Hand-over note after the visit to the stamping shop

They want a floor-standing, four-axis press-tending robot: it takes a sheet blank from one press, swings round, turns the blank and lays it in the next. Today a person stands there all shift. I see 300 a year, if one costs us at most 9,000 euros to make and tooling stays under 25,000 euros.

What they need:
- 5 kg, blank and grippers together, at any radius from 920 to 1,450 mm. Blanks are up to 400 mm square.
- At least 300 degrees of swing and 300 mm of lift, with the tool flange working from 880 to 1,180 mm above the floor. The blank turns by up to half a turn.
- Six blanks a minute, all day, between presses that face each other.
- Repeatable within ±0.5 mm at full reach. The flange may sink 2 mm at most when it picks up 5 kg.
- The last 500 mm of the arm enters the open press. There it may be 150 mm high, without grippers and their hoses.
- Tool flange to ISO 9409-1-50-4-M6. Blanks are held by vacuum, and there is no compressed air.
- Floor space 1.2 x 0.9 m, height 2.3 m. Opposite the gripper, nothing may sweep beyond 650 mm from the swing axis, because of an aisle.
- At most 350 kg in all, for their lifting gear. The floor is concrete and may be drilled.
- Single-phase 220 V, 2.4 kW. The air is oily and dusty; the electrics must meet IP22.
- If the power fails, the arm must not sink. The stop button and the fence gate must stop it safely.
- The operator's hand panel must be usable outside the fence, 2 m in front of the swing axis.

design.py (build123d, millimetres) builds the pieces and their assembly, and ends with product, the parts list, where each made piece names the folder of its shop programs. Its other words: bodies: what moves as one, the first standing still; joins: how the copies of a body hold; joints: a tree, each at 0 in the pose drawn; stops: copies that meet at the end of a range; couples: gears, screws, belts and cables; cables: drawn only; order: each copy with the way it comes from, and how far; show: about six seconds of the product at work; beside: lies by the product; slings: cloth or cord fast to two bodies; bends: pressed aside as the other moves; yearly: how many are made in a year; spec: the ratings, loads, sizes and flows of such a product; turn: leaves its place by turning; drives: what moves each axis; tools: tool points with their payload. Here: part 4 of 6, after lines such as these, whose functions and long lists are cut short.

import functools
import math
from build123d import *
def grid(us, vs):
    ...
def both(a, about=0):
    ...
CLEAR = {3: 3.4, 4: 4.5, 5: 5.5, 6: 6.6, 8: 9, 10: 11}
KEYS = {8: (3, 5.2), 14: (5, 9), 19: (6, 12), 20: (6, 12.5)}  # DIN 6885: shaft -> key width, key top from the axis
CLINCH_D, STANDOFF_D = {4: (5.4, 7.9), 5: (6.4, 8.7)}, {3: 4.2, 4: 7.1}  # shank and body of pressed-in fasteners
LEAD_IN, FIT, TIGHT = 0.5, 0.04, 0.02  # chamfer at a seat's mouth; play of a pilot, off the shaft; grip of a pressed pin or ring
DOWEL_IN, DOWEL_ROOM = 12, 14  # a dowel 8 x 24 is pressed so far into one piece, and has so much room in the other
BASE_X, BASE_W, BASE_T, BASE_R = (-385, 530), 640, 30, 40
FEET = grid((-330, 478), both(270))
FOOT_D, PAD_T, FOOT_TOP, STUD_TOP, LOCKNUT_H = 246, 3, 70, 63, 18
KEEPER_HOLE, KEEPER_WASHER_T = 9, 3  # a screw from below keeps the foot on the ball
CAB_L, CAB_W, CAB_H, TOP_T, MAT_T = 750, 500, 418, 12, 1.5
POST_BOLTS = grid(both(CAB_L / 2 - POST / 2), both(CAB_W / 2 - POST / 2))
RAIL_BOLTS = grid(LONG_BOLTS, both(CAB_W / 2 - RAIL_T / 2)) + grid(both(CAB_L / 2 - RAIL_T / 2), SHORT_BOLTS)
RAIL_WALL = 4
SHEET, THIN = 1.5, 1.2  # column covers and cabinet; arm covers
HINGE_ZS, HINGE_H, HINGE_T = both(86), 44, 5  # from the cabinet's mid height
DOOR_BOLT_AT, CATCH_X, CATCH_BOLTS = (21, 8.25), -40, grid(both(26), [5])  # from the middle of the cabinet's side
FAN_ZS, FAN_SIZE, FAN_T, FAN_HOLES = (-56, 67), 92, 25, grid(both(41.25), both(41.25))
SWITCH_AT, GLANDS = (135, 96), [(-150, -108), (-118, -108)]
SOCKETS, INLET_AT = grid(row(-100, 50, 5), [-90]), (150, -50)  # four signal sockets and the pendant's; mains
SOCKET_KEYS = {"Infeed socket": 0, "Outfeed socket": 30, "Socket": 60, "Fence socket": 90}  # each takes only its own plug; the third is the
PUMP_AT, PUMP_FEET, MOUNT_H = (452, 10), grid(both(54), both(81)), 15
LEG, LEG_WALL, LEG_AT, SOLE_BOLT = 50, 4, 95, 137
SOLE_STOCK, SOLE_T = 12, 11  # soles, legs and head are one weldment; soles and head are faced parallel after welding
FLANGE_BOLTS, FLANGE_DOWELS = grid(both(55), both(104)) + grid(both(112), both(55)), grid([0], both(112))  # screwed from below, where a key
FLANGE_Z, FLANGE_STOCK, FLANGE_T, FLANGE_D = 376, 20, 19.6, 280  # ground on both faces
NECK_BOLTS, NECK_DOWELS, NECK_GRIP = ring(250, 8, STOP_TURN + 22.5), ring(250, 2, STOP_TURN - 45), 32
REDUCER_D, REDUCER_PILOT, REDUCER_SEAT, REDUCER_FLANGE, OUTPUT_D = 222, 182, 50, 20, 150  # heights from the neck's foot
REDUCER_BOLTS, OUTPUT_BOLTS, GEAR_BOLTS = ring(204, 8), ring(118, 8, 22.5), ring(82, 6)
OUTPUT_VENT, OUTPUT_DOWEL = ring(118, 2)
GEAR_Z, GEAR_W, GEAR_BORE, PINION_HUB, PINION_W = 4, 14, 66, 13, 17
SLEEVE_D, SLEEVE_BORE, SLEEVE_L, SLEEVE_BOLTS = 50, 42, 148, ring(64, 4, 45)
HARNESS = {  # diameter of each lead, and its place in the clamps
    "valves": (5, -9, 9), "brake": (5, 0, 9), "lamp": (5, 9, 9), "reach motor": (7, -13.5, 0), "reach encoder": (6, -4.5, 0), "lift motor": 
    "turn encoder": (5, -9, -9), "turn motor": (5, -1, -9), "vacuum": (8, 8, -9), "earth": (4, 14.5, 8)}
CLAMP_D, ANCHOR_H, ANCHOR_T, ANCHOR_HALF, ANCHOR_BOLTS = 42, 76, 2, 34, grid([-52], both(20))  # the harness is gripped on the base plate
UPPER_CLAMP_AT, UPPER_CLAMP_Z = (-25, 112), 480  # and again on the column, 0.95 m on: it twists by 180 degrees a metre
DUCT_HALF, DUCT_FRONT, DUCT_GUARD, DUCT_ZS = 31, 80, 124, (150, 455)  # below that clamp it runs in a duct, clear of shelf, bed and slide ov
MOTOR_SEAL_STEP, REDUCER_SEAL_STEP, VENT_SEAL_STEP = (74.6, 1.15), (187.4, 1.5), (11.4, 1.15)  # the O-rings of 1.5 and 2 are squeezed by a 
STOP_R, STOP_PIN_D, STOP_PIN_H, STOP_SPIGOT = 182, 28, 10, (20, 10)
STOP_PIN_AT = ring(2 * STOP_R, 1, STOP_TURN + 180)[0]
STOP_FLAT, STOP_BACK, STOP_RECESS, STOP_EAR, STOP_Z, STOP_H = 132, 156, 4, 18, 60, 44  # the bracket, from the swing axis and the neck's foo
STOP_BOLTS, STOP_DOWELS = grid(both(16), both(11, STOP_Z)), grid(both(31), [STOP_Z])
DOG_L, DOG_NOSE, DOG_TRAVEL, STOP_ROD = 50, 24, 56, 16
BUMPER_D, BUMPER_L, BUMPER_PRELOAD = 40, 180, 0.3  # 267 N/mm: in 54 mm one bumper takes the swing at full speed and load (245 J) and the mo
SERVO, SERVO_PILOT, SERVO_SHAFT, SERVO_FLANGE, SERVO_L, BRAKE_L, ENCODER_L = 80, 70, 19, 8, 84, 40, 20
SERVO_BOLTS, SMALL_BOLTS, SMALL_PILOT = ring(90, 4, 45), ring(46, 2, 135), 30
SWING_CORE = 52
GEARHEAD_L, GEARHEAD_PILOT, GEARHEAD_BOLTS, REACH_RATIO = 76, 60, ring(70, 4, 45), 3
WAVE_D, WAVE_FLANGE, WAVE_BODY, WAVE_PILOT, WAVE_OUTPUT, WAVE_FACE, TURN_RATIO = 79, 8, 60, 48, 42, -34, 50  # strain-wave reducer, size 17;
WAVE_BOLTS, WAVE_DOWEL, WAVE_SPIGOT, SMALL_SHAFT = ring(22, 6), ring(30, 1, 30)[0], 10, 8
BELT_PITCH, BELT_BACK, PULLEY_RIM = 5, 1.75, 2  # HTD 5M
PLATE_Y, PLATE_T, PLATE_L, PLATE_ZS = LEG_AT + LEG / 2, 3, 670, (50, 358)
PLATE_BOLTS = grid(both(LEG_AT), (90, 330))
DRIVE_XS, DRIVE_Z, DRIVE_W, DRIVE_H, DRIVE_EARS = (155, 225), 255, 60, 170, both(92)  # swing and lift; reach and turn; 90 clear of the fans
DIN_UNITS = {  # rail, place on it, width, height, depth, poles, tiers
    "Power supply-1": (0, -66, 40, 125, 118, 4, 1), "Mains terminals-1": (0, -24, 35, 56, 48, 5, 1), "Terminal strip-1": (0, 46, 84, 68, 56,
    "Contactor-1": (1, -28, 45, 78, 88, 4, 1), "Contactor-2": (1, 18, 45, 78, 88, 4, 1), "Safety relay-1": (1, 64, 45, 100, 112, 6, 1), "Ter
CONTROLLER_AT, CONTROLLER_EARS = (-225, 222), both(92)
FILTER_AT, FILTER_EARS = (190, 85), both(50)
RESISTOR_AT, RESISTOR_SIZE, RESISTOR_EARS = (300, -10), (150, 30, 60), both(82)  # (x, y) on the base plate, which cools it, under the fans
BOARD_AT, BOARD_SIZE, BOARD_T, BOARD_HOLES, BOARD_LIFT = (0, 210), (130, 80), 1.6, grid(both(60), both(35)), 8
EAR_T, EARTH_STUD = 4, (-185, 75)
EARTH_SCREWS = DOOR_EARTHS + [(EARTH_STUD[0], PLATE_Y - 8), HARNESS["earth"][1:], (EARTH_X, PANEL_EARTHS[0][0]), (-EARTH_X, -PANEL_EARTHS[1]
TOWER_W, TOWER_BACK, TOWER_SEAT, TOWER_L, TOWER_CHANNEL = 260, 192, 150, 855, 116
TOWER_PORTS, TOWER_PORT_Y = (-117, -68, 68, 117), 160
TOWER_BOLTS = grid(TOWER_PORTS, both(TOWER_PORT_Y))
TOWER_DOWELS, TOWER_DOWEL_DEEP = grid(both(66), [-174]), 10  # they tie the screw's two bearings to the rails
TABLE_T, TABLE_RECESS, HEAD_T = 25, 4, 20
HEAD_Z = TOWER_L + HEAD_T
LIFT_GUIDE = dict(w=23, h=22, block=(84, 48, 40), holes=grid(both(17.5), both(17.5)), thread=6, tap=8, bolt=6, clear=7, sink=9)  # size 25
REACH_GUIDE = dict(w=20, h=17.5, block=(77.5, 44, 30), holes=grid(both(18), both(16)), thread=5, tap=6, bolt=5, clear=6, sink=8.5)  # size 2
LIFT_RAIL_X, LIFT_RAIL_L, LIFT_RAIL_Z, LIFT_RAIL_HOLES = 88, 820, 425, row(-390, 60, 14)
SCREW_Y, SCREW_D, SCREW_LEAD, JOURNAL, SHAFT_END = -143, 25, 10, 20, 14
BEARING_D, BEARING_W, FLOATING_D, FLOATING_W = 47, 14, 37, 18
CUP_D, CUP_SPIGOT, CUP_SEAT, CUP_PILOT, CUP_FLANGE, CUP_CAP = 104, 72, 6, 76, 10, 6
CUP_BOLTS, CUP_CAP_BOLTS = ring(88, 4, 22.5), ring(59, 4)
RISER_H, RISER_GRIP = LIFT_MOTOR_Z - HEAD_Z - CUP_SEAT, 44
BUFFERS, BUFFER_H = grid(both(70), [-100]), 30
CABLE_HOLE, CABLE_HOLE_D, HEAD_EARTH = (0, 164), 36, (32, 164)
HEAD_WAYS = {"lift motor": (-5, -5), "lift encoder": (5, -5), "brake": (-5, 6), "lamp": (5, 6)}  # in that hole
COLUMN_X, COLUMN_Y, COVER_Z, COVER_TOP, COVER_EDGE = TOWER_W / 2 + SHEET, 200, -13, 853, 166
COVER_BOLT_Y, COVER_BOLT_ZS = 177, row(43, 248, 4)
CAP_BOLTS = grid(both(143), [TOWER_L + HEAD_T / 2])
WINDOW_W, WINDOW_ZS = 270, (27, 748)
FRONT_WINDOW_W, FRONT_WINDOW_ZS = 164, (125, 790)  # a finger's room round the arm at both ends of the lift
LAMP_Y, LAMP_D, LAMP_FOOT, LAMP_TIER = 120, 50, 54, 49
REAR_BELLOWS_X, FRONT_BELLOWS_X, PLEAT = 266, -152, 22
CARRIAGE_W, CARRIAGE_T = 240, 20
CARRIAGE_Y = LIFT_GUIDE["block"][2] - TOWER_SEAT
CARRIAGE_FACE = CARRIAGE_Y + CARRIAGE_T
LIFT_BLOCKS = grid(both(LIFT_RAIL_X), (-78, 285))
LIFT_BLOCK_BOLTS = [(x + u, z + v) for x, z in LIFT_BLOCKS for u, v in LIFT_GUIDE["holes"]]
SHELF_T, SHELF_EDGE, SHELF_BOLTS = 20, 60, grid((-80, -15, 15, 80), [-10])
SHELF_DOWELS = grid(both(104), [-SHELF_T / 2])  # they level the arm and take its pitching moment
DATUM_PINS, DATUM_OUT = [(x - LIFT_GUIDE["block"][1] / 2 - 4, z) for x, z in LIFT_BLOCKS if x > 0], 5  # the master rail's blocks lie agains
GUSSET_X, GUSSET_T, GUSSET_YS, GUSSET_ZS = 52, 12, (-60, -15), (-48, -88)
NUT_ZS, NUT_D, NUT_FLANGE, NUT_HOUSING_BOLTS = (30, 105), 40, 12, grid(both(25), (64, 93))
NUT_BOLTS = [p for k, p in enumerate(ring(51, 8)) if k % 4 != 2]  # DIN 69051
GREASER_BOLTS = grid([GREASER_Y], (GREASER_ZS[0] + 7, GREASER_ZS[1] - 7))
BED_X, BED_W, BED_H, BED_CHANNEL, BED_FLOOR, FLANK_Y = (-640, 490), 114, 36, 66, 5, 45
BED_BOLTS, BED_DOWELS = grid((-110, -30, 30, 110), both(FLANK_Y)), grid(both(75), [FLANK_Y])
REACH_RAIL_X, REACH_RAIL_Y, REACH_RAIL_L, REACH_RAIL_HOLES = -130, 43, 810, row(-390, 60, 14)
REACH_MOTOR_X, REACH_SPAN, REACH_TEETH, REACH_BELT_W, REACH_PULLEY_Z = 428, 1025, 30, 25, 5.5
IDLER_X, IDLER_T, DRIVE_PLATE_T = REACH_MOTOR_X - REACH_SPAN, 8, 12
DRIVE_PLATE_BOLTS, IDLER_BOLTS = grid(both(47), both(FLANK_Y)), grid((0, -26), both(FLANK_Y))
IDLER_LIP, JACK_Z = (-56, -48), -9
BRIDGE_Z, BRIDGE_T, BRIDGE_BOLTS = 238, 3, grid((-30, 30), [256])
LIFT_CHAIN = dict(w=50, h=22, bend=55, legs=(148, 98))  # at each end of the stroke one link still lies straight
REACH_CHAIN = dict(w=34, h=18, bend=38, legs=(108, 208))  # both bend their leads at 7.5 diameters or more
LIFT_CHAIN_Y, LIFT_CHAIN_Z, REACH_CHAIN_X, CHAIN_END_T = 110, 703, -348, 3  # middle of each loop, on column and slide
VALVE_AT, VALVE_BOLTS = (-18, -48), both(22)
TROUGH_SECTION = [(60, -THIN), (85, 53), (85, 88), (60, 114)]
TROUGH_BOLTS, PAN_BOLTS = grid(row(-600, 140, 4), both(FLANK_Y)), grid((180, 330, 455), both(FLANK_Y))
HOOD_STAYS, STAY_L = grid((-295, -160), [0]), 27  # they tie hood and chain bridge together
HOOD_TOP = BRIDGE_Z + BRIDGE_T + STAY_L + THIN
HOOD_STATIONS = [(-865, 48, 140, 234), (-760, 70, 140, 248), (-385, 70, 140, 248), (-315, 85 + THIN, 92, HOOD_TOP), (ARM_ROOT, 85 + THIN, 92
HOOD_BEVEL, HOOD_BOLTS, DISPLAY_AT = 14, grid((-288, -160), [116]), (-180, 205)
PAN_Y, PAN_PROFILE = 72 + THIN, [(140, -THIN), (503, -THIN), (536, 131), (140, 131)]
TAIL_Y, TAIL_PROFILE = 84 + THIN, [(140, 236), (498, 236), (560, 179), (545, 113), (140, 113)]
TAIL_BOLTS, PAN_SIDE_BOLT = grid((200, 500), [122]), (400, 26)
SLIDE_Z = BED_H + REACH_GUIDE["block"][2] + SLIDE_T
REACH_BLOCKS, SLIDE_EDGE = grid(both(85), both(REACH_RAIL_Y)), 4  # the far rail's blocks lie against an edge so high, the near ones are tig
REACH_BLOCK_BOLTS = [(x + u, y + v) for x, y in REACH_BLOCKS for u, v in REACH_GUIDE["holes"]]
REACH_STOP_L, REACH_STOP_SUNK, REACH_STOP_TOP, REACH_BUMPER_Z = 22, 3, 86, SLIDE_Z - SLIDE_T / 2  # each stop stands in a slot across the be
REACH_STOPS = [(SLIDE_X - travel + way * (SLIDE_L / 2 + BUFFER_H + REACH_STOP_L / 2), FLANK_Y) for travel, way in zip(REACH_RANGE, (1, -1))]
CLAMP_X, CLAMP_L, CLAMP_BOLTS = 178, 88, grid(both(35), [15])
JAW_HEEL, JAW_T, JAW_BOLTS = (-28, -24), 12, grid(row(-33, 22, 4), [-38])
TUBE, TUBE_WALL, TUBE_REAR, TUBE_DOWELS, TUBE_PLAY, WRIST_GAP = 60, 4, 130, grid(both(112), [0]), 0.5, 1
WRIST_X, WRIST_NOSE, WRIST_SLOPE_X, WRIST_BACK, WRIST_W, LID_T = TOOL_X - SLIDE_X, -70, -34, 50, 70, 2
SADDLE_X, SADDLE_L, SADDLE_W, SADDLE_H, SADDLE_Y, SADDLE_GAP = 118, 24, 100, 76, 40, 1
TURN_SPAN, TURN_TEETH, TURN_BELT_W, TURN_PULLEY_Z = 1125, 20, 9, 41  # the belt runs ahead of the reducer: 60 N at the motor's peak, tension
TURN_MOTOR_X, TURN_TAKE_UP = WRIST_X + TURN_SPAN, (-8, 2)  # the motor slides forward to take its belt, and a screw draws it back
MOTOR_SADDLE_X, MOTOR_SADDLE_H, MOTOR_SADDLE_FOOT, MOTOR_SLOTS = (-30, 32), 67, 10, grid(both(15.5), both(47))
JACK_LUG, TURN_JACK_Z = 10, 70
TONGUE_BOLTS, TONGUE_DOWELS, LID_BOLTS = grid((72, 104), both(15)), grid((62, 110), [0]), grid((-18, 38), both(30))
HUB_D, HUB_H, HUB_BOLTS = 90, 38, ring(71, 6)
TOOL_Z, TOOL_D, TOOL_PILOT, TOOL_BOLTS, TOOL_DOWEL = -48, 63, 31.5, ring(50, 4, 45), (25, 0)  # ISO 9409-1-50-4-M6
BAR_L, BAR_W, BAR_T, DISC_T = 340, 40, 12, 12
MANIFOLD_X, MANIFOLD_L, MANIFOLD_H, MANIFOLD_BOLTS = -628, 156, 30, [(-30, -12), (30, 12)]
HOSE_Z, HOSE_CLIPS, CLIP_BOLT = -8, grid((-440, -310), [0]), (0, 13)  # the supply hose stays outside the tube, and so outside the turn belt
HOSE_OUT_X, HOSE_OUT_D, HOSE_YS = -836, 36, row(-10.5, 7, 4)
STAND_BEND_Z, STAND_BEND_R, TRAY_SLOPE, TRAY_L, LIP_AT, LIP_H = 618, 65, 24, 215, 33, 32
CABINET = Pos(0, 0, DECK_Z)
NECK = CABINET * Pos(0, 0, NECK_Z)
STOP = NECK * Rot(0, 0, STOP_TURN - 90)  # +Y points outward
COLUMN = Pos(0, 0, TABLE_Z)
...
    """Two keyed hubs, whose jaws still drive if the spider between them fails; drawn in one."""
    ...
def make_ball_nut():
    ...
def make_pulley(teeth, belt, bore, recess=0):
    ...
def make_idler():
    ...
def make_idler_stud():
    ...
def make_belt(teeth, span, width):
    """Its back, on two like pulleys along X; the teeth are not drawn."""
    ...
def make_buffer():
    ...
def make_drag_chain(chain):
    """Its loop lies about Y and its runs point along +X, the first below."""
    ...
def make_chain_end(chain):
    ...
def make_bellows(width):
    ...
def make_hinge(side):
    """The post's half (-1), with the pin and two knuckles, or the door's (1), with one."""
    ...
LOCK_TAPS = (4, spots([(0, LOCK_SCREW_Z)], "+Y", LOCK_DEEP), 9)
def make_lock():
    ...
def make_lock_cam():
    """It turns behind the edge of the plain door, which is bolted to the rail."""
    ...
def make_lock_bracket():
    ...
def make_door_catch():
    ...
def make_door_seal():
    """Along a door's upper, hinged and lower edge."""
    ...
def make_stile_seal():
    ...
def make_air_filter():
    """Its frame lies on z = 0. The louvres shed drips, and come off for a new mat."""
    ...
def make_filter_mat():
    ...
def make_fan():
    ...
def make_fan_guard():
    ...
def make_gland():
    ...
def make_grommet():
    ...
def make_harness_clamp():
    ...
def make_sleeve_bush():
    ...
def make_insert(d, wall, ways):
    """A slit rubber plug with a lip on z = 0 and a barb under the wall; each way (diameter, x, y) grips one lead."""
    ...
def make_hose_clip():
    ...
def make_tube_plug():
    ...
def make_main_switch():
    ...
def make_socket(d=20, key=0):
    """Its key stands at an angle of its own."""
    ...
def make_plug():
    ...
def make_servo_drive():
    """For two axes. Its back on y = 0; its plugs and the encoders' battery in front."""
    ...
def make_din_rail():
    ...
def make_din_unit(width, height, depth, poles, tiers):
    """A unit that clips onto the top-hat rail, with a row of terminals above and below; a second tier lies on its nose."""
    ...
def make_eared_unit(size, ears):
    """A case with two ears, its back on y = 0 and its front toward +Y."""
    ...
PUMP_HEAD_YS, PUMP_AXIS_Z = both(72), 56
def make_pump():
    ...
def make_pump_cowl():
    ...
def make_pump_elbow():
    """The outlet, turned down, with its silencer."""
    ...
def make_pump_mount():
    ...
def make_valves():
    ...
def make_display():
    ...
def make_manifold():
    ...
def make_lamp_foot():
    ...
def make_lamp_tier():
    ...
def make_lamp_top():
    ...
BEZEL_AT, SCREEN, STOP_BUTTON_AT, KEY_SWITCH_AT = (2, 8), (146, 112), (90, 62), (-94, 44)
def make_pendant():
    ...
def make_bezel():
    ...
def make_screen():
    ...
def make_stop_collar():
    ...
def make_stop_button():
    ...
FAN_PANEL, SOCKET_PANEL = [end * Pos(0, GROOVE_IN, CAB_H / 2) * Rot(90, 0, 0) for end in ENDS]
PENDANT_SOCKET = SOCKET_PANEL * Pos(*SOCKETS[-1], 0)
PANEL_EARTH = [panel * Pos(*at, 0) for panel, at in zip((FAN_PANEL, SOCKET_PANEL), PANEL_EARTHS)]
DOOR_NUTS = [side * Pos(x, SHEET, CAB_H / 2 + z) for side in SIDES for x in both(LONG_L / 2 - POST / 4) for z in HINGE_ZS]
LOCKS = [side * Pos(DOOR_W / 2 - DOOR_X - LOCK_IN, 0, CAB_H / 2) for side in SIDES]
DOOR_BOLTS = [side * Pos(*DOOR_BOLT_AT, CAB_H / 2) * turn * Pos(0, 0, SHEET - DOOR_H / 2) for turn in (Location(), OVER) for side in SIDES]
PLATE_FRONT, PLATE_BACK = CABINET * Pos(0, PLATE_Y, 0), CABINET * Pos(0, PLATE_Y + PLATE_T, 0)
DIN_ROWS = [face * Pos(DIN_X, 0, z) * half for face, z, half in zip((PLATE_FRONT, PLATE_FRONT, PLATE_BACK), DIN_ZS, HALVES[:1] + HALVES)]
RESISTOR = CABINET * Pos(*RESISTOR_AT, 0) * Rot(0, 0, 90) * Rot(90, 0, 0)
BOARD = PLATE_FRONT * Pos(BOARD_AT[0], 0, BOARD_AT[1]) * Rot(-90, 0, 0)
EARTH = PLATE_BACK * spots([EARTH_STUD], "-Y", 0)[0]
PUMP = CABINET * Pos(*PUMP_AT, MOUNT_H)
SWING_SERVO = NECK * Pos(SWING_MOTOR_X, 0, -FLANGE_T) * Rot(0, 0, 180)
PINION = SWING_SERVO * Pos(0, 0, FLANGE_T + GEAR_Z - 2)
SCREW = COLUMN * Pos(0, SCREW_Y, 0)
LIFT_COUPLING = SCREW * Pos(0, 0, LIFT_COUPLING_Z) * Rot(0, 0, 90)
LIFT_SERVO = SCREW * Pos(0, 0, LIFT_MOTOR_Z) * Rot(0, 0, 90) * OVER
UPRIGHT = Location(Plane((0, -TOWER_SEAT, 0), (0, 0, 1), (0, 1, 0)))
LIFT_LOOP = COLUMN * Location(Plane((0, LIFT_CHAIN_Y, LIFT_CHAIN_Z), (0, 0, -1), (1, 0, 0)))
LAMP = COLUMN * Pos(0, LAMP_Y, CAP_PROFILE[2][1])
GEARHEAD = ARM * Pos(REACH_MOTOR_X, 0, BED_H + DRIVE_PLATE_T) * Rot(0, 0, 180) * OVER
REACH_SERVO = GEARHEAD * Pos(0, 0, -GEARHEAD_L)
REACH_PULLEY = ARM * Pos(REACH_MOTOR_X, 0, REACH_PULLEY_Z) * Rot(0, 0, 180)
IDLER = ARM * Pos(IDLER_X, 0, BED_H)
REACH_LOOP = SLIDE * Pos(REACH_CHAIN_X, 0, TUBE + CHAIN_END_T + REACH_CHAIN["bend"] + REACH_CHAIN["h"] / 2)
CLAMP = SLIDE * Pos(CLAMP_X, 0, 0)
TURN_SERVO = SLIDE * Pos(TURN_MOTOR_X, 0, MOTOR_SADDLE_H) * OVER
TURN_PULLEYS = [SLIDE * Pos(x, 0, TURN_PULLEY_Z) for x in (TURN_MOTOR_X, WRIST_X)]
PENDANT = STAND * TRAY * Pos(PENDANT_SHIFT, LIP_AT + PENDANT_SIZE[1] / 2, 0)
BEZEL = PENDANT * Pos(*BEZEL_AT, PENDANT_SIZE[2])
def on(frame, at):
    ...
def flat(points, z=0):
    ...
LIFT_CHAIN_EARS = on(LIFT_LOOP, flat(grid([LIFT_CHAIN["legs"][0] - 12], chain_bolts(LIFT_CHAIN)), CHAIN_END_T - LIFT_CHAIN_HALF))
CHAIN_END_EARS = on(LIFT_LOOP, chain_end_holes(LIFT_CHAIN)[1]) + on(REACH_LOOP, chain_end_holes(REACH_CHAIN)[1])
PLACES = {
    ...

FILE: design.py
    "Harness clamp": [COLUMN * Pos(*UPPER_CLAMP_AT, UPPER_CLAMP_Z), CABINET * Pos(0, 0, ANCHOR_H)], "Sleeve bush": on(COLUMN, [Pos(0, 0, 4), Pos(0, 0, -SLEEVE_L) * OVER, Pos(*UPPER_CLAMP_AT, DUCT_ZS[0]) * OVER]),
    "Tower dowel": on(COLUMN, flat(TOWER_DOWELS, -TOWER_DOWEL_DEEP) + flat(TOWER_DOWELS, TOWER_L - TOWER_DOWEL_DEEP)),
    "Servo drive": [PLATE_FRONT * Pos(x, 0, DRIVE_Z) for x in DRIVE_XS], "DIN rail": DIN_ROWS,
    "Plate nut": on(PLATE_BACK, spots(DRIVE_BOLTS + DIN_RAIL_BOLTS, "+Y", 0)) + on(PLATE_FRONT, spots(BACK_RAIL_BOLTS + BACK_BOLTS, "-Y", 0)), "Grommet": on(PLATE_FRONT, spots(PLATE_PORTS, "+Y", 0)),
    "Board standoff": on(BOARD, flat(BOARD_HOLES)),
    "Tower": on(COLUMN, HALVES), "Side cover": on(COLUMN, HALVES), "Cover lid": on(COLUMN, HALVES),
    "Lift rail": [COLUMN * Pos(x, 0, LIFT_RAIL_Z) * UPRIGHT for x in both(LIFT_RAIL_X)],
    "Lift block": [ARM * Pos(x, 0, z) * UPRIGHT for x, z in LIFT_BLOCKS],
    "Thrust inner ring": on(SCREW, flat([(0, 0)], SCREW_SHOULDER) + flat([(0, 0)], SCREW_SHOULDER + BEARING_W)),
    "Lift buffer": on(COLUMN, spots(BUFFERS, "+Z", 0) + spots(BUFFERS, "-Z", TOWER_L)),
    "Gusset": on(ARM, flat(grid(both(GUSSET_X), [0]))), "Bed dowel": on(ARM, flat(BED_DOWELS, -12)),
    "Shelf dowel": on(ARM, spots(SHELF_DOWELS, "-Y", CARRIAGE_FACE + 12)), "Datum dowel": on(ARM, spots(DATUM_PINS, "+Y", CARRIAGE_Y - DATUM_OUT)),
    "Reach rail": on(ARM, flat(grid([REACH_RAIL_X], both(REACH_RAIL_Y)), BED_H)), "Reach block": on(SLIDE, flat(REACH_BLOCKS, BED_H - SLIDE_Z)),
    "Reach stop": [ARM * Pos(*at, 0) * half for at, half in zip(REACH_STOPS, HALVES)],
    "Trough nut": on(ARM, [p * Pos(0, 0, -THIN) * OVER for p in both_sides(HOOD_BOLTS, "Y", TROUGH_SECTION[1][0])]),
    "Pan standoff": on(ARM, both_sides(TAIL_BOLTS, "Y", PAN_Y - THIN)), "Pan spacer": on(ARM, both_sides([PAN_SIDE_BOLT], "Y", BED_W / 2)),
    "Lift chain nut": [p * OVER for p in deeper(LIFT_CHAIN_EARS, CHAIN_END_T + RISER_T)], "Chain end nut": [p * OVER for p in deeper(CHAIN_END_EARS, CHAIN_END_T)],
    "Hood stay": on(ARM, flat(HOOD_STAYS, BRIDGE_Z + BRIDGE_T)),
    "Tube saddle": on(SLIDE, flat(grid(both(SADDLE_X), [0]))), "Tube dowel": on(SLIDE, flat(TUBE_DOWELS, -7)), "Tongue dowel": on(WRIST, flat(TONGUE_DOWELS)),
    "Turn pulley": TURN_PULLEYS, "Hose clip": on(SLIDE, flat(HOSE_CLIPS)),
}
PLACES |= {name[:-2]: [DIN_ROWS[level] * Pos(x, 0, 0) for copy, (level, x, *_) in DIN_UNITS.items() if copy[:-2] == name[:-2]] for name in DIN_UNITS}
PLACES |= {"Thrust outer ring": PLACES["Thrust inner ring"], "Door seal": PLACES["Lock door"] + PLACES["Plain door"], "Stile seal": PLACES["Plain door"]}
PLACES["Reach bumper"] = [stop * spots([(0, REACH_BUMPER_Z)], "-X", -REACH_STOP_L / 2)[0] for stop in PLACES["Reach stop"]]

CAP, BUTTON, SET = "ISO4762", "ISO7380", "ISO4026"
COVER_BOLTS = grid(both(COVER_BOLT_Y), COVER_BOLT_ZS)


def over_key(pulley, belt, bore):
    return [pulley * p for p in spots([(0, PULLEY_RIM + belt / 2)], "+X", KEYS[bore][1] + 6)]


SCREWS = {  # standard, thread, length, places
    "Foot screw": (CAP, 6, 25, spots(FEET, "-Z", FOOT_UNDER - KEEPER_WASHER_T)),
    "Post foot screw": (CAP, 8, 45, on(CABINET, spots(POST_BOLTS, "-Z", -BASE_T))),
    "Post head screw": (CAP, 8, 20, on(CABINET, spots(POST_BOLTS, "+Z", CAB_H + TOP_T - 8.5))),
    "Bottom rail screw": (CAP, 6, 16, on(CABINET, spots(RAIL_BOLTS, "+Z", RAIL_WALL))),
    "Top rail screw": (CAP, 6, 16, on(CABINET, spots(RAIL_BOLTS, "-Z", CAB_H - RAIL_WALL))),
    "Hinge post screw": (BUTTON, 5, 12, [p * Pos(0, -HINGE_T, 0) * Rot(90, 0, 0) for p in PLACES["T-nut"]]),
    "Hinge door screw": (BUTTON, 5, 16, [p * Pos(0, -HINGE_T - SHEET, 0) * Rot(90, 0, 0) for p in DOOR_NUTS]),
    "Door bolt": (CAP, 4, 10, deeper(DOOR_BOLTS, -2)),
    "Catch screw": (BUTTON, 4, 8, [catch * p for catch in PLACES["Door catch"] for p in flat(CATCH_BOLTS, 3)]),
    "Base earth screw": (CAP, 5, 10, on(CABINET, flat(EARTH_SCREWS))),
    "Column earth screw": (CAP, 5, 10, on(COLUMN, spots([HEAD_EARTH], "-Z", TOWER_L))),
    "Panel earth screw": (BUTTON, 5, 12, PANEL_EARTH),
    "Anchor screw": (CAP, 5, 12, on(CABINET, flat(ANCHOR_BOLTS, ANCHOR_T))),
    "Lock screw": (BUTTON, 4, 10, [lock * p for lock in LOCKS for p in deeper(LOCK_TAPS[1], -3)]),
    "Fan screw": (BUTTON, 4, 35, [guard * p for guard in PLACES["Fan guard"] for p in flat(FAN_HOLES, 1.6)]),
    "Pump screw": (CAP, 5, 8, on(PUMP, flat(PUMP_FEET, 3))),
    "Pedestal screw": (CAP, 10, 30, on(CABINET, flat(grid(both(SOLE_BOLT), both(LEG_AT)), SOLE_T))),
    "Flange screw": (CAP, 10, 30, on(CABINET, spots(FLANGE_BOLTS, "-Z", FLANGE_Z - SOLE_T))),
    "Plate screw": (CAP, 4, 8, on(PLATE_BACK, spots(PLATE_BOLTS, "+Y", 0))),
    "Drive screw": (CAP, 4, 10, on(PLATE_FRONT, spots(DRIVE_BOLTS, "-Y", -EAR_T))),
    "DIN rail screw": (BUTTON, 4, 8, on(PLATE_FRONT, spots(DIN_RAIL_BOLTS, "-Y", -1)) + on(PLATE_BACK, spots(BACK_RAIL_BOLTS, "+Y", 1))),
    "Resistor screw": (CAP, 4, 12, on(CABINET, flat(RESISTOR_BOLTS, EAR_T))),
    "Unit screw": (CAP, 4, 10, on(PLATE_BACK, spots(BACK_BOLTS, "+Y", EAR_T))),
    "Board screw": (BUTTON, 3, 8, on(BOARD, flat(BOARD_HOLES, BOARD_LIFT + BOARD_T))),
    "Swing motor screw": (CAP, 6, 20, on(SWING_SERVO, spots(SERVO_BOLTS, "-Z", -SERVO_FLANGE))),
    "Pinion set screw": (SET, 5, 6, on(PINION, spots([(0, -PINION_HUB / 2)], "+X", KEYS[SERVO_SHAFT][1] + 6))),
    "Gear screw": (CAP, 5, 16, on(NECK, spots(GEAR_BOLTS, "-Z", GEAR_Z + 5.5))),
    "Neck screw": (CAP, 10, 50, on(NECK, flat(NECK_BOLTS, NECK_GRIP))),
    "Reducer screw": (CAP, 10, 35, on(NECK, flat(REDUCER_BOLTS, REDUCER_SEAT + REDUCER_FLANGE))),
    "Stop bracket screw": (CAP, 10, 20, on(STOP, spots(STOP_BOLTS, "+Y", STOP_BACK - STOP_RECESS - 10.5))),
    "Stop rod screw": (SET, 6, 10, on(STOP, deeper(STOP_ROD_TAPS[1], (BUMPER_D - STOP_ROD) / 2 - 10))),
    "Turntable screw": (CAP, 10, 25, on(COLUMN, flat(OUTPUT_BOLTS, -10.5))),
    "Sleeve screw": (CAP, 4, 12, on(COLUMN, flat(SLEEVE_BOLTS, 4))),
    "Stop pin screw": (CAP, 8, 25, on(COLUMN, flat([STOP_PIN_AT], -8.5))),
    "Rail tower screw": (CAP, 8, 35, on(COLUMN, spots(grid(TOWER_PORTS, [-TOWER_PORT_Y]), "-Z", 8.5 - TABLE_T))),
    "Far tower screw": (CAP, 8, 35, on(COLUMN, spots(grid(TOWER_PORTS, [TOWER_PORT_Y]), "-Z", 8.5 - TABLE_T))),
    "Head screw": (CAP, 8, 40, on(COLUMN, flat(TOWER_BOLTS, HEAD_Z))),
    "Lift rail screw": (CAP, 6, 25, [rail * p for rail in PLACES["Lift rail"] for p in flat(grid(LIFT_RAIL_HOLES, [0]), LIFT_GUIDE["h"] - LIFT_GUIDE["sink"])]),
    "Cup screw": (CAP, 5, 16, on(SCREW, flat(CUP_CAP_BOLTS, HEAD_Z + CUP_FLANGE + CUP_CAP))),
    "Riser screw": (CAP, 6, 65, on(SCREW, flat(CUP_BOLTS, HEAD_Z + CUP_SEAT + RISER_GRIP))),
    "Lift motor screw": (CAP, 6, 20, on(LIFT_SERVO, spots(SERVO_BOLTS, "-Z", -SERVO_FLANGE))),
    "Lift coupling screw": (SET, 5, 6, [LIFT_COUPLING * deeper(at, depth - 6)[0] for _, at, depth in LIFT_COUPLING_TAPS]),
    "Cable riser screw": (CAP, 6, 10, on(COLUMN, spots(grid([-LIFT_RAIL_X], RISER_BOLT_ZS), "-Y", TOWER_SEAT - RISER_T))),
    "Duct screw": (CAP, 6, 10, on(COLUMN, spots(DUCT_BOLTS, "-Y", TOWER_SEAT - SHEET))),
    "Lift chain screw": (CAP, 4, 12, LIFT_CHAIN_EARS),
    "Rear cover screw": (BUTTON, 4, 10, on(COLUMN, spots(COVER_BOLTS, "+X", COLUMN_X + SHEET))),
    "Front cover screw": (BUTTON, 4, 10, on(COLUMN, spots(COVER_BOLTS, "-X", -COLUMN_X - SHEET))),
    "Cap screw": (BUTTON, 4, 10, on(COLUMN, both_sides(CAP_BOLTS, "X", COLUMN_X))),
    "Lift block screw": (CAP, 6, 20, on(ARM, spots(LIFT_BLOCK_BOLTS, "+Y", CARRIAGE_FACE - 6.5))),
    "Nut housing screw": (CAP, 8, 25, on(ARM, spots(NUT_HOUSING_BOLTS, "+Y", CARRIAGE_FACE - 8.5))),
    "Ball nut screw": (CAP, 6, 25, on(ARM, spots(moved(NUT_BOLTS, (0, SCREW_Y)), "-Z", NUT_ZS[0] - NUT_FLANGE))),
    "Shelf screw": (CAP, 8, 30, on(ARM, spots(SHELF_BOLTS, "-Y", CARRIAGE_Y + 8.5))),
    "Gusset screw": (CAP, 6, 25, on(ARM, spots(grid(both(GUSSET_X), GUSSET_ZS), "-Y", CARRIAGE_Y + 6.5) + flat(grid(both(GUSSET_X), GUSSET_YS), -6.5))),
    "Bed screw": (CAP, 8, 35, on(ARM, spots(BED_BOLTS, "-Z", -SHELF_T))),
    "Reach rail screw": (CAP, 5, 20, [rail * p for rail in PLACES["Reach rail"] for p in flat(grid(REACH_RAIL_HOLES, [0]), REACH_GUIDE["h"] - REACH_GUIDE["sink"])]),
    "Reach bumper screw": (CAP, 8, 45, on(ARM, spots(REACH_STOPS, "-Z", 8.5))),
    "Greaser screw": (CAP, 4, 30, on(ARM, spots(GREASER_BOLTS, "+X", CARRIAGE_W / 2 + 20))),
    "Drive plate screw": (CAP, 6, 25, on(ARM, flat(moved(DRIVE_PLATE_BOLTS, (REACH_MOTOR_X, 0)), BED_H + DRIVE_PLATE_T))),
    "Gearhead screw": (CAP, 6, 16, on(GEARHEAD, flat(GEARHEAD_BOLTS, DRIVE_PLATE_T - 6.5))),
    "Reach motor screw": (CAP, 6, 20, on(REACH_SERVO, spots(SERVO_BOLTS, "-Z", -SERVO_FLANGE))),
    "Reach coupling screw": (SET, 4, 4, on(GEARHEAD, deeper(COUPLING_TAP[1], 0.5))),
    "Reach pulley set screw": (SET, 4, 6, over_key(REACH_PULLEY, REACH_BELT_W, 20)),
    "Reach pulley screw": (BUTTON, 6, 16, [REACH_PULLEY * OVER]),
    "Idler screw": (CAP, 5, 20, on(IDLER, flat(IDLER_BOLTS, IDLER_T))),
    "Jack screw": (SET, 6, 16, on(IDLER, spots(grid(both(FLANK_Y), [JACK_Z]), "-X", BED_X[0] - IDLER_X - 16))),
    "Bridge screw": (CAP, 6, 12, on(ARM, spots(BRIDGE_BOLTS, "+Y", CARRIAGE_FACE + BRIDGE_T))),
    "Chain end screw": (CAP, 4, 12, deeper(CHAIN_END_EARS, -BRIDGE_T)),
    "Stay foot screw": (BUTTON, 4, 10, on(ARM, spots(HOOD_STAYS, "-Z", BRIDGE_Z))),
    "Stay head screw": (BUTTON, 4, 8, on(ARM, flat(HOOD_STAYS, HOOD_TOP))),
    "Valve screw": (CAP, 4, 10, on(ARM, flat(moved(grid(VALVE_BOLTS, [0]), VALVE_AT), BRIDGE_Z + BRIDGE_T))),
    "Trough screw": (BUTTON, 5, 10, on(ARM, spots(TROUGH_BOLTS, "-Z", -THIN))),
    "Pan screw": (BUTTON, 5, 10, on(ARM, spots(PAN_BOLTS, "-Z", -THIN))),
    "Pan side screw": (BUTTON, 4, 8, on(ARM, both_sides([PAN_SIDE_BOLT], "Y", PAN_Y))),
    "Hood screw": (BUTTON, 4, 6, on(ARM, both_sides(HOOD_BOLTS, "Y", HOOD_STATIONS[-1][1]))),
    "Tail screw": (BUTTON, 4, 8, on(ARM, both_sides(TAIL_BOLTS, "Y", TAIL_Y))),
    "Reach block screw": (CAP, 5, 12, on(SLIDE, flat(REACH_BLOCK_BOLTS, -5.5))),
    "Clamp screw": (CAP, 5, 16, on(CLAMP, flat(CLAMP_BOLTS, -5.5))),
    "Jaw screw": (CAP, 5, 20, on(CLAMP, spots(JAW_BOLTS, "-Y", BELT_Y - JAW_T))),
    "Saddle screw": (CAP, 6, 80, on(SLIDE, flat(SADDLE_BOLTS, SADDLE_H - 6.5))),
    "Motor saddle screw": (CAP, 6, 20, on(SLIDE, flat(MOTOR_SADDLE_BOLTS, MOTOR_SADDLE_FOOT))),
    "Turn jack screw": (CAP, 5, 35, on(SLIDE, spots([(0, TURN_JACK_Z)], "+X", SADDLE_X + SADDLE_L / 2))),
    "Turn motor screw": (CAP, 4, 10, on(TURN_SERVO, spots(SMALL_BOLTS, "-Z", -5))),
    "Turn pulley set screw": (SET, 4, 6, [p for pulley in TURN_PULLEYS for p in over_key(pulley, TURN_BELT_W, SMALL_SHAFT)]),
    "Reach chain screw": (CAP, 4, 8, on(SLIDE, flat(grid(REACH_CHAIN_BOLT_XS[:1], chain_bolts(REACH_CHAIN)), TUBE + CHAIN_END_T))),
    "Manifold screw": (CAP, 4, 12, on(SLIDE, spots(moved(MANIFOLD_BOLTS, (MANIFOLD_X, 0)), "-Z", -7))),
    "Clip screw": (BUTTON, 4, 8, on(SLIDE, spots(moved(HOSE_CLIPS, CLIP_BOLT), "-Z", -2))),
    "Tongue screw": (BUTTON, 6, 16, on(WRIST, spots(TONGUE_BOLTS, "-Z", 0))),
    "Lid screw": (BUTTON, 3, 8, on(WRIST, flat(LID_BOLTS, TUBE))),
    "Hub screw": (CAP, 4, 45, on(WRIST, spots(HUB_BOLTS, "-Z", 4.5 - HUB_H))),
    "Spindle screw": (CAP, 4, 12, on(WRIST, spots(WAVE_BOLTS, "-Z", TOOL_Z + TOOL_RECESS + 4.5))),
    "Tool screw": (CAP, 6, 25, on(WRIST, spots(TOOL_BOLTS, "-Z", TOOL_Z - BAR_T - DISC_T + 6.5))),
}


def copies(name, piece):
    return [place * piece for place in PLACES[name]]


def screws(name):
    *size, places = SCREWS[name]
    return [place * make_screw(*size) for place in places]


if __name__ == "__main__":
    stator, encoder, tier, buffer = make_servo_stator(), make_servo_encoder(), make_lamp_tier(), make_buffer()
    assembly = Compound(children=[
        CABINET * make_base_plate(),  # Base plate-1
        *copies("Foot", make_foot()),  # Foot
        *copies("Foot pad", make_foot_pad()),  # Foot pad
        *copies("Foot stud", make_levelling_screw()),  # Foot stud
        *copies("Foot washer", make_ring(CLEAR[6], 18, KEEPER_WASHER_T)),  # Foot washer
        *copies("Foot locknut", make_nut(20, LOCKNUT_H)),  # Foot locknut
        *copies("Post", make_post()),  # Post
        *copies("Long rail", make_long_rail()),  # Long rail
        *copies("Short rail", make_short_rail()),  # Short rail
        *copies("Long strip", make_long_strip()),  # Long strip
        *copies("Short strip", make_short_strip()),  # Short strip
        *copies("Post strip", make_post_strip()),  # Post strip
        *copies("End strip", make_end_strip()),  # End strip
        *copies("Mid strip", make_mid_strip()),  # Mid strip
        *copies("T-nut", make_t_nut()),  # T-nut
        CABINET * Pos(0, 0, CAB_H) * make_top_plate(),  # Top plate-1
        CABINET * Pos(0, 0, CAB_H + TOP_T) * make_top_mat(),  # Top mat-1
        *copies("Lock door", make_lock_door()),  # Lock door
        *copies("Plain door", make_plain_door()),  # Plain door
        *copies("Door seal", make_door_seal()),  # Door seal
        *copies("Stile seal", make_stile_seal()),  # Stile seal
        *copies("Door nut", make_clinch_nut(5)),  # Door nut
        *copies("Door bolt nut", make_clinch_nut(4)),  # Door bolt nut
        *copies("Door earth nut", make_nut(5, 4.7)),  # Door earth nut
        *copies("Post hinge", make_hinge(-1)),  # Post hinge
        *copies("Door hinge", make_hinge(1)),  # Door hinge
        *copies("Lock", make_lock()),  # Lock
        *copies("Lock cam", make_lock_cam()),  # Lock cam
        *copies("Lock bracket", make_lock_bracket()),  # Lock bracket
        *copies("Door catch", make_door_catch()),  # Door catch
        *copies("Door strike", make_door_strike()),  # Door strike
        FAN_PANEL * make_fan_panel(),  # Fan panel-1
        *copies("Fan", make_fan()),  # Fan
        *copies("Fan guard", make_fan_guard()),  # Fan guard
        *copies("Fan nut", make_nyloc(4)),  # Fan nut
        *copies("Gland", make_gland()),  # Gland
        *copies("Gland nut", make_nut(16, 8)),  # Gland nut
        FAN_PANEL * Pos(*SWITCH_AT, -SHEET) * make_main_switch(),  # Main switch-1
        FAN_PANEL * Pos(*SWITCH_AT, 0) * make_nut(20, 10),  # Switch nut-1
        SOCKET_PANEL * make_socket_panel(),  # Socket panel-1
        *copies("Air filter", make_air_filter()),  # Air filter
        *copies("Filter mat", make_filter_mat()),  # Filter mat
        *copies("Infeed socket", make_socket(key=SOCKET_KEYS["Infeed socket"])),  # Infeed socket
        *copies("Outfeed socket", make_socket(key=SOCKET_KEYS["Outfeed socket"])),  # Outfeed socket
        *copies("Socket", make_socket(key=SOCKET_KEYS["Socket"])),  # Socket
        *copies("Fence socket", make_socket(key=SOCKET_KEYS["Fence socket"])),  # Fence socket
        SOCKET_PANEL * Pos(*INLET_AT, 0) * make_socket(25),  # Mains inlet-1

        SOCKET_PANEL * Pos(*INLET_AT, -SHEET - 10) * make_nut(25, 10),  # Inlet nut-1
        *copies("Panel nut", make_clinch_nut(5)),  # Panel nut
        *copies("Panel earth nut", make_nut(5, 4.7)),  # Panel earth nut
        *copies("Socket nut", make_nut(20, 10)),  # Socket nut
        PENDANT_SOCKET * make_socket(key=180),  # Pendant socket-1
        PENDANT_SOCKET * make_plug(),  # Pendant plug-1
        PUMP * make_pump(),  # Vacuum pump-1
        *copies("Pump cowl", make_pump_cowl()),  # Pump cowl
        *copies("Pump pipe", make_ring(8, 11, 2 * PUMP_HEAD_YS[1] - 54)),  # Pump pipe
        PUMP * Pos(20, PUMP_HEAD_YS[0] - 27, 153) * make_pump_elbow(),  # Pump elbow-1
        *copies("Pump mount", make_pump_mount()),  # Pump mount
        *copies("Pedestal sole", make_pedestal_sole()),  # Pedestal sole
        *copies("Pedestal leg", make_pedestal_leg()),  # Pedestal leg
        CABINET * Pos(0, 0, FLANGE_Z) * make_pedestal_head(),  # Pedestal head-1
        *copies("Sole dowel", make_dowel(8, 24)),  # Sole dowel
        *copies("Flange dowel", make_dowel(8, 20)),  # Flange dowel
        CABINET * make_harness_anchor(),  # Harness anchor-1
        NECK * make_pedestal_flange(),  # Pedestal flange-1
        PLATE_FRONT * Pos(0, 0, sum(PLATE_ZS) / 2) * make_electrical_plate(),  # Electrical plate-1
        *copies("Servo drive", make_servo_drive()),  # Servo drive
        *copies("DIN rail", make_din_rail()),  # DIN rail
        *copies("Breaker", make_din_unit(*DIN_UNITS["Breaker-1"][2:])),  # Breaker
        *copies("Contactor", make_din_unit(*DIN_UNITS["Contactor-1"][2:])),  # Contactor
        *copies("Safety relay", make_din_unit(*DIN_UNITS["Safety relay-1"][2:])),  # Safety relay
        *copies("Power supply", make_din_unit(*DIN_UNITS["Power supply-1"][2:])),  # Power supply
        *copies("Terminal strip", make_din_unit(*DIN_UNITS["Terminal strip-1"][2:])),  # Terminal strip
        *copies("Mains terminals", make_din_unit(*DIN_UNITS["Mains terminals-1"][2:])),  # Mains terminals
        PLATE_BACK * Pos(CONTROLLER_AT[0], 0, CONTROLLER_AT[1]) * make_eared_unit((170, 45, 110), CONTROLLER_EARS),  # Motion controller-1
        PLATE_BACK * Pos(FILTER_AT[0], 0, FILTER_AT[1]) * make_eared_unit((86, 42, 56), FILTER_EARS),  # Mains filter-1
        RESISTOR * make_eared_unit(RESISTOR_SIZE, RESISTOR_EARS),  # Braking resistor-1
        *copies("Plate nut", make_clinch_nut(4)),  # Plate nut
        *copies("Grommet", make_grommet()),  # Grommet
        EARTH * make_clinch_stud(5, 15),  # Earth stud-1
        EARTH * Pos(0, 0, PLATE_T) * make_nut(5, 4.7),  # Earth nut-1
        *copies("Board standoff", make_ring(3, STANDOFF_D[3], BOARD_LIFT)),  # Board standoff
        BOARD * Pos(0, 0, BOARD_LIFT) * make_interface_board(),  # Interface board-1
        SWING_SERVO * make_servo_stator(SWING_CORE),  # Swing motor-1
        SWING_SERVO * Pos(0, 0, -SERVO_L) * encoder,  # Swing encoder-1
        SWING_SERVO * make_servo_rotor(core=SWING_CORE),  # Swing rotor-1
        PINION * make_swing_pinion(),  # Swing pinion-1
        NECK * Pos(0, 0, GEAR_Z) * make_centre_gear(),  # Centre gear-1
        NECK * Pos(0, 0, -10) * make_inner_ring(65, 85, 10),  # Input inner ring-1
        NECK * Pos(0, 0, -10) * make_outer_ring(65, 85, 10),  # Input outer ring-1
        NECK * Pos(0, 0, -FLANGE_T) * make_lip_seal(),  # Lip seal-1
        *copies("Neck dowel", make_dowel(8, 24)),  # Neck dowel
        NECK * Pos(0, 0, 1.15) * make_o_ring(214, 3),  # Neck seal-1
        SWING_SERVO * Pos(0, 0, MOTOR_SEAL_STEP[1] / 2) * make_o_ring(71, 1.5),  # Motor seal-1
        NECK * Pos(0, 0, REDUCER_SEAT - REDUCER_SEAL_STEP[1] / 2) * make_o_ring(183, 2),  # Reducer seal-1
        NECK * make_swing_housing(),  # Swing housing-1
        STOP * make_stop_bracket(),  # Stop bracket-1
        *copies("Stop dowel", make_dowel(8, 24)),  # Stop dowel
        STOP * STOP_ROD_BORES[1] * OVER * make_round(*chamfered((0, 0), (STOP_ROD - TIGHT, 0, 1), (STOP_ROD - TIGHT, 2 * STOP_HALF, 1), (0, 2 * STOP_HALF))),  # Stop rod-1
        STOP * make_stop_dog(),  # Stop dog-1
        *copies("Swing bumper", make_round(*bush(BUMPER_D, STOP_ROD + 0.5, BUMPER_L, 1))),  # Swing bumper
        *copies("Grease nipple", make_grease_fitting(True)),  # Grease nipple
        COLUMN * Pos(*OUTPUT_VENT, 0) * make_grease_fitting(False),  # Grease plug-1
        NECK * Pos(*OUTPUT_VENT, OUTPUT_Z + VENT_SEAL_STEP[1] / 2) * make_o_ring(8, 1.5),  # Vent seal-1
        NECK * Pos(*OUTPUT_DOWEL, OUTPUT_Z - DOWEL_IN) * make_dowel(8, 24),  # Table dowel-1
        NECK * make_reducer_case(),  # Reducer case-1
        NECK * make_reducer_input(),  # Reducer input-1
        NECK * make_reducer_output(),  # Reducer output-1
        COLUMN * make_turntable(),  # Turntable-1
        COLUMN * make_cable_sleeve(),  # Cable sleeve-1
        *copies("Sleeve bush", make_sleeve_bush()),  # Sleeve bush
        *copies("Harness clamp", make_harness_clamp()),  # Harness clamp
        COLUMN * Pos(0, 0, sum(SLEEVE_GROOVE) / 2) * make_o_ring(47, 2),  # Sleeve seal-1
        COLUMN * Pos(*STOP_PIN_AT, -TABLE_T - STOP_PIN_H) * make_stop_pin(),  # Stop pin-1
        *copies("Tower", make_tower()),  # Tower
        *copies("Tower dowel", make_dowel(6, 2 * TOWER_DOWEL_DEEP)),  # Tower dowel
        COLUMN * Pos(0, 0, TOWER_L) * make_head_plate(),  # Head plate-1
        COLUMN * Pos(*CABLE_HOLE, HEAD_Z) * make_insert(CABLE_HOLE_D, HEAD_T, [(HARNESS[name][0], *at) for name, at in HEAD_WAYS.items()]),  # Head insert-1
        *copies("Lift rail", make_guide_rail(LIFT_GUIDE, LIFT_RAIL_L, LIFT_RAIL_HOLES)),  # Lift rail
        *copies("Lift block", make_guide_block(LIFT_GUIDE)),  # Lift block
        *copies("Lift buffer", buffer),  # Lift buffer
        SCREW * Rot(0, 0, 90) * make_ball_screw(),  # Ball screw-1
        SCREW * Pos(0, 0, -FLOATING_W) * make_inner_ring(JOURNAL, FLOATING_D, FLOATING_W),  # Floating inner ring-1
        SCREW * Pos(0, 0, -FLOATING_W) * make_outer_ring(JOURNAL, FLOATING_D, FLOATING_W),  # Floating outer ring-1
        *copies("Thrust inner ring", make_inner_ring(JOURNAL, BEARING_D, BEARING_W)),  # Thrust inner ring
        *copies("Thrust outer ring", make_outer_ring(JOURNAL, BEARING_D, BEARING_W)),  # Thrust outer ring
        SCREW * Pos(0, 0, HEAD_Z) * make_bearing_cup(),  # Bearing cup-1
        SCREW * Pos(0, 0, HEAD_Z + CUP_FLANGE) * make_bearing_cap(),  # Bearing cap-1
        SCREW * Pos(0, 0, HEAD_Z + CUP_FLANGE) * make_locknut(),  # Screw locknut-1
        LIFT_COUPLING * make_lift_coupling(),  # Lift coupling-1
        SCREW * Pos(0, 0, HEAD_Z + CUP_SEAT) * make_motor_riser(),  # Motor riser-1
        LIFT_SERVO * stator,  # Lift motor-1
        LIFT_SERVO * Pos(0, 0, -SERVO_L) * make_servo_brake(),  # Lift brake-1
        LIFT_SERVO * Pos(0, 0, -SERVO_L - BRAKE_L) * encoder,  # Lift encoder-1
        LIFT_SERVO * make_servo_rotor(BRAKE_L),  # Lift rotor-1
        COLUMN * make_cable_riser(),  # Cable riser-1
        COLUMN * make_cable_duct(),  # Cable duct-1
        LIFT_LOOP * make_drag_chain(LIFT_CHAIN),  # Lift chain-1
        LIFT_LOOP * make_chain_end(LIFT_CHAIN),  # Lift chain end-1
        *copies("Lift chain nut", make_nyloc(4)),  # Lift chain nut
        *copies("Side cover", make_side_cover()),  # Side cover
        *copies("Cover lid", make_cover_lid()),  # Cover lid
        COLUMN * make_front_panel(),  # Front panel-1
        COLUMN * make_housing_wrap(),  # Housing wrap-1
        COLUMN * make_housing_near_side(),  # Housing near side-1
        COLUMN * make_housing_far_side(),  # Housing far side-1
        COLUMN * make_cap_arch(),  # Cap arch-1
        COLUMN * make_cap_front(),  # Cap front-1
        COLUMN * make_cap_back(),  # Cap back-1
        COLUMN * Pos(REAR_BELLOWS_X, 0, COVER_Z + SHEET) * make_bellows(WINDOW_W + 30),  # Rear bellows-1
        COLUMN * Pos(FRONT_BELLOWS_X, 0, COVER_Z + SHEET) * make_bellows(FRONT_WINDOW_W + 6),  # Front bellows-1
        LAMP * make_lamp_foot(),  # Lamp foot-1
        LAMP * Pos(0, 0, LAMP_FOOT) * tier,  # Green lamp-1
        LAMP * Pos(0, 0, LAMP_FOOT + LAMP_TIER) * tier,  # Yellow lamp-1
        LAMP * Pos(0, 0, LAMP_FOOT + 2 * LAMP_TIER) * tier,  # Red lamp-1
        LAMP * Pos(0, 0, LAMP_FOOT + 3 * LAMP_TIER) * make_lamp_top(),  # Lamp top-1
        LAMP * Pos(0, 0, -SHEET - 10) * make_nut(20, 10),  # Lamp nut-1
        ARM * Pos(0, CARRIAGE_Y, 0) * make_carriage_plate(),  # Carriage plate-1
        ARM * make_shelf(),  # Shelf-1
        *copies("Shelf dowel", make_dowel(8, 24)),  # Shelf dowel
        *copies("Datum dowel", make_dowel(8, 24)),  # Datum dowel
        *copies("Gusset", make_gusset()),  # Gusset
        ARM * Pos(0, SCREW_Y, NUT_ZS[0]) * make_nut_housing(),  # Nut housing-1
        ARM * Pos(0, SCREW_Y, NUT_ZS[0]) * make_ball_nut(),  # Ball nut-1
        ARM * make_greaser(),  # Greaser-1
        *copies("Bed dowel", make_dowel(8, 24)),  # Bed dowel
        ARM * make_bed(),  # Bed-1
        *copies("Reach rail", make_guide_rail(REACH_GUIDE, REACH_RAIL_L, REACH_RAIL_HOLES)),  # Reach rail
        *copies("Reach block", make_guide_block(REACH_GUIDE)),  # Reach block
        *copies("Reach stop", make_reach_stop()),  # Reach stop
        *copies("Reach bumper", buffer),  # Reach bumper
        ARM * Pos(REACH_MOTOR_X, 0, BED_H) * make_drive_plate(),  # Drive plate-1
        GEARHEAD * make_gearhead_case(),  # Reach gearhead-1
        GEARHEAD * make_gearhead_output(),  # Gearhead output-1
        GEARHEAD * make_gearhead_input(),  # Gearhead input-1
        REACH_SERVO * stator,  # Reach motor-1
        REACH_SERVO * Pos(0, 0, -SERVO_L) * encoder,  # Reach encoder-1
        REACH_SERVO * make_servo_rotor(),  # Reach rotor-1
        REACH_PULLEY * make_pulley(REACH_TEETH, REACH_BELT_W, 20, END_WASHER_T),  # Reach pulley-1
        REACH_PULLEY * make_ring(CLEAR[6], 28, END_WASHER_T),  # End washer-1
        ARM * Pos(IDLER_X + REACH_SPAN / 2, 0, REACH_PULLEY_Z + PULLEY_RIM) * make_belt(REACH_TEETH, REACH_SPAN, REACH_BELT_W),  # Reach belt-1
        IDLER * make_idler_plate(),  # Idler plate-1
        IDLER * make_idler_stud(),  # Idler stud-1
        IDLER * make_idler(),  # Idler-1
        ARM * make_chain_bridge(),  # Chain bridge-1
        *copies("Chain end nut", make_nyloc(4)),  # Chain end nut
        *copies("Hood stay", make_ring(4, 8, STAY_L)),  # Hood stay
        ARM * Pos(*VALVE_AT, BRIDGE_Z) * make_valves(),  # Vacuum valves-1
        ARM * make_trough(),  # Trough-1
        *copies("Trough nut", make_clinch_nut(4)),  # Trough nut
        ARM * make_hood_nose(),  # Hood nose-1
        ARM * make_hood_taper(),  # Hood taper-1
        ARM * make_hood_middle(),  # Hood middle-1
        ARM * make_hood_flare(),  # Hood flare-1
        ARM * make_hood_root(),  # Hood root-1
        ARM * Pos(DISPLAY_AT[0], -HOOD_STATIONS[-1][1], DISPLAY_AT[1]) * make_display(),  # Pressure display-1
        ARM * make_tail_pan(),  # Tail pan-1
        ARM * make_pan_end(),  # Pan end-1
        *copies("Pan standoff", make_ring(4, STANDOFF_D[4], 12)),  # Pan standoff
        *copies("Pan spacer", make_round((0, -6), (4, -6), (4, 0), (8, 0), (8, 15), (4, 15), (4, 6), (0, 6))),  # Pan spacer
        ARM * make_tail_hood(),  # Tail hood-1
        ARM * make_tail_end(),  # Tail end-1
        SLIDE * make_slide_plate(),  # Slide plate-1
        CLAMP * make_belt_clamp(),  # Belt clamp-1
        CLAMP * make_clamp_jaw(),  # Clamp jaw-1
        *copies("Grease tee", make_grease_tee()),  # Grease tee
        *copies("Tube dowel", make_dowel(6, 12)),  # Tube dowel
        *copies("Tongue dowel", make_dowel(6, 16)),  # Tongue dowel
        SLIDE * make_arm_tube(),  # Arm tube-1
        SLIDE * Pos(TUBE_REAR, 0, TUBE / 2) * make_tube_plug(),  # Tube plug-1
        SLIDE * Pos(HOSE_OUT_X, 0, 0) * OVER * make_insert(HOSE_OUT_D, TUBE_WALL, [(6, 0, y) for y in HOSE_YS]),  # Hose insert-1
        *copies("Hose clip", make_hose_clip()),  # Hose clip
        *copies("Tube saddle", make_tube_saddle()),  # Tube saddle
        SLIDE * Pos(TURN_MOTOR_X, 0, 0) * make_motor_saddle(),  # Motor saddle-1
        SLIDE * Pos(MANIFOLD_X, 0, 0) * make_manifold(),  # Filter manifold-1
        REACH_LOOP * make_drag_chain(REACH_CHAIN),  # Reach chain-1
        REACH_LOOP * make_chain_end(REACH_CHAIN),  # Reach chain end-1
        WRIST * make_wave_case(),  # Turn gearhead-1
        WRIST * make_wave_output(),  # Turn output-1
        WRIST * make_wave_input(),  # Turn input-1
        TURN_SERVO * make_small_stator(),  # Turn motor-1
        TURN_SERVO * make_small_rotor(),  # Turn rotor-1
        *copies("Turn pulley", make_pulley(TURN_TEETH, TURN_BELT_W, SMALL_SHAFT)),  # Turn pulley
        WRIST * Pos(TURN_SPAN / 2, 0, TURN_PULLEY_Z + PULLEY_RIM) * make_belt(TURN_TEETH, TURN_SPAN, TURN_BELT_W),  # Turn belt-1
        WRIST * make_wrist_housing(),  # Wrist housing-1
        WRIST * Pos(0, 0, TUBE - LID_T) * make_wrist_lid(),  # Wrist lid-1
        WRIST * make_wrist_hub(),  # Wrist hub-1
        WRIST * make_spindle(),  # Spindle-1
        WRIST * Pos(*WAVE_DOWEL, WAVE_FACE - 5) * make_dowel(4, 10),  # Spindle dowel-1
        WRIST * Pos(*TOOL_DOWEL, TOOL_Z - 8) * make_dowel(6, 16),  # Tool dowel-1
        WRIST * Pos(0, 0, TOOL_Z - BAR_T) * make_tool_bar(),  # Tool bar-1
        WRIST * Pos(0, 0, TOOL_Z - BAR_T) * make_tool_disc(),  # Tool disc-1
        STAND * make_stand_sole(),  # Stand sole-1
        STAND * make_stand_upright(),  # Stand upright-1
        STAND * TRAY * Pos(0, LIP_AT, 0) * make_stand_lip(),  # Stand lip-1
        PENDANT * make_pendant(),  # Pendant-1
        BEZEL * make_bezel(),  # Pendant bezel-1
        BEZEL * make_screen(),  # Touch screen-1
        BEZEL * Pos(*STOP_BUTTON_AT, 5) * make_stop_collar(),  # Stop collar-1
        BEZEL * Pos(*STOP_BUTTON_AT, 17) * make_stop_button(),  # Stop button-1
        *screws("Foot screw"),  # Foot screw
        *screws("Post foot screw"),  # Post foot screw
        *screws("Post head screw"),  # Post head screw
        *screws("Bottom rail screw"),  # Bottom rail screw
        *screws("Top rail screw"),  # Top rail screw
        *screws("Hinge post screw"),  # Hinge post screw
        *screws("Hinge door screw"),  # Hinge door screw
        *screws("Door bolt"),  # Door bolt
        *screws("Catch screw"),  # Catch screw
        *screws("Base earth screw"),  # Base earth screw
        *screws("Column earth screw"),  # Column earth screw
        *screws("Panel earth screw"),  # Panel earth screw
        *screws("Anchor screw"),  # Anchor screw
        *screws("Lock screw"),  # Lock screw
        *screws("Fan screw"),  # Fan screw
        *screws("Pump screw"),  # Pump screw
        *screws("Pedestal screw"),  # Pedestal screw
        *screws("Flange screw"),  # Flange screw
        *screws("Plate screw"),  # Plate screw
        *screws("Drive screw"),  # Drive screw
        *screws("DIN rail screw"),  # DIN rail screw
        *screws("Resistor screw"),  # Resistor screw
        *screws("Unit screw"),  # Unit screw
        *screws("Board screw"),  # Board screw
        *screws("Swing motor screw"),  # Swing motor screw
        *screws("Pinion set screw"),  # Pinion set screw
        *screws("Gear screw"),  # Gear screw
        *screws("Neck screw"),  # Neck screw
        *screws("Reducer screw"),  # Reducer screw
        *screws("Stop bracket screw"),  # Stop bracket screw
        *screws("Stop rod screw"),  # Stop rod screw
        *screws("Turntable screw"),  # Turntable screw
        *screws("Sleeve screw"),  # Sleeve screw
        *screws("Stop pin screw"),  # Stop pin screw
        *screws("Rail tower screw"),  # Rail tower screw
        *screws("Far tower screw"),  # Far tower screw
        *screws("Head screw"),  # Head screw
        *screws("Lift rail screw"),  # Lift rail screw
        *screws("Cup screw"),  # Cup screw
        *screws("Riser screw"),  # Riser screw
        *screws("Lift motor screw"),  # Lift motor screw
        *screws("Lift coupling screw"),  # Lift coupling screw
        *screws("Cable riser screw"),  # Cable riser screw
        *screws("Duct screw"),  # Duct screw
        *screws("Lift chain screw"),  # Lift chain screw
        *screws("Rear cover screw"),  # Rear cover screw
        *screws("Front cover screw"),  # Front cover screw
        *screws("Cap screw"),  # Cap screw
        *screws("Lift block screw"),  # Lift block screw
        *screws("Nut housing screw"),  # Nut housing screw
        *screws("Ball nut screw"),  # Ball nut screw
        *screws("Shelf screw"),  # Shelf screw
        *screws("Gusset screw"),  # Gusset screw
        *screws("Bed screw"),  # Bed screw
        *screws("Reach rail screw"),  # Reach rail screw
        *screws("Reach bumper screw"),  # Reach bumper screw
        *screws("Greaser screw"),  # Greaser screw
        *screws("Drive plate screw"),  # Drive plate screw
        *screws("Gearhead screw"),  # Gearhead screw
        *screws("Reach motor screw"),  # Reach motor screw
        *screws("Reach coupling screw"),  # Reach coupling screw
        *screws("Reach pulley set screw"),  # Reach pulley set screw
        *screws("Reach pulley screw"),  # Reach pulley screw
        *screws("Idler screw"),  # Idler screw
        *screws("Jack screw"),  # Jack screw
        *screws("Bridge screw"),  # Bridge screw
        *screws("Chain end screw"),  # Chain end screw
        *screws("Stay foot screw"),  # Stay foot screw
        *screws("Stay head screw"),  # Stay head screw
        *screws("Valve screw"),  # Valve screw
        *screws("Trough screw"),  # Trough screw
        *screws("Pan screw"),  # Pan screw
        *screws("Pan side screw"),  # Pan side screw
        *screws("Hood screw"),  # Hood screw
        *screws("Tail screw"),  # Tail screw
        *screws("Reach block screw"),  # Reach block screw
        *screws("Clamp screw"),  # Clamp screw
        *screws("Jaw screw"),  # Jaw screw
        *screws("Saddle screw"),  # Saddle screw
        *screws("Motor saddle screw"),  # Motor saddle screw
        *screws("Turn jack screw"),  # Turn jack screw
        *screws("Turn motor screw"),  # Turn motor screw
        *screws("Turn pulley set screw"),  # Turn pulley set screw
        *screws("Reach chain screw"),  # Reach chain screw
        *screws("Manifold screw"),  # Manifold screw
        *screws("Clip screw"),  # Clip screw
        *screws("Tongue screw"),  # Tongue screw
        *screws("Lid screw"),  # Lid screw
        *screws("Hub screw"),  # Hub screw
        *screws("Spindle screw"),  # Spindle screw
        *screws("Tool screw"),  # Tool screw
    ])


# ---- The product
AL, EXTRUDED, STEEL, DC01 = "aluminium 6061-T6", "aluminium 6063-T6", "mild steel S235", "steel DC01"
ORANGE, RED, BLACK, WHITE = "#f4541e paint", "#e2381c paint", "black paint", "#f2f2f0 paint"
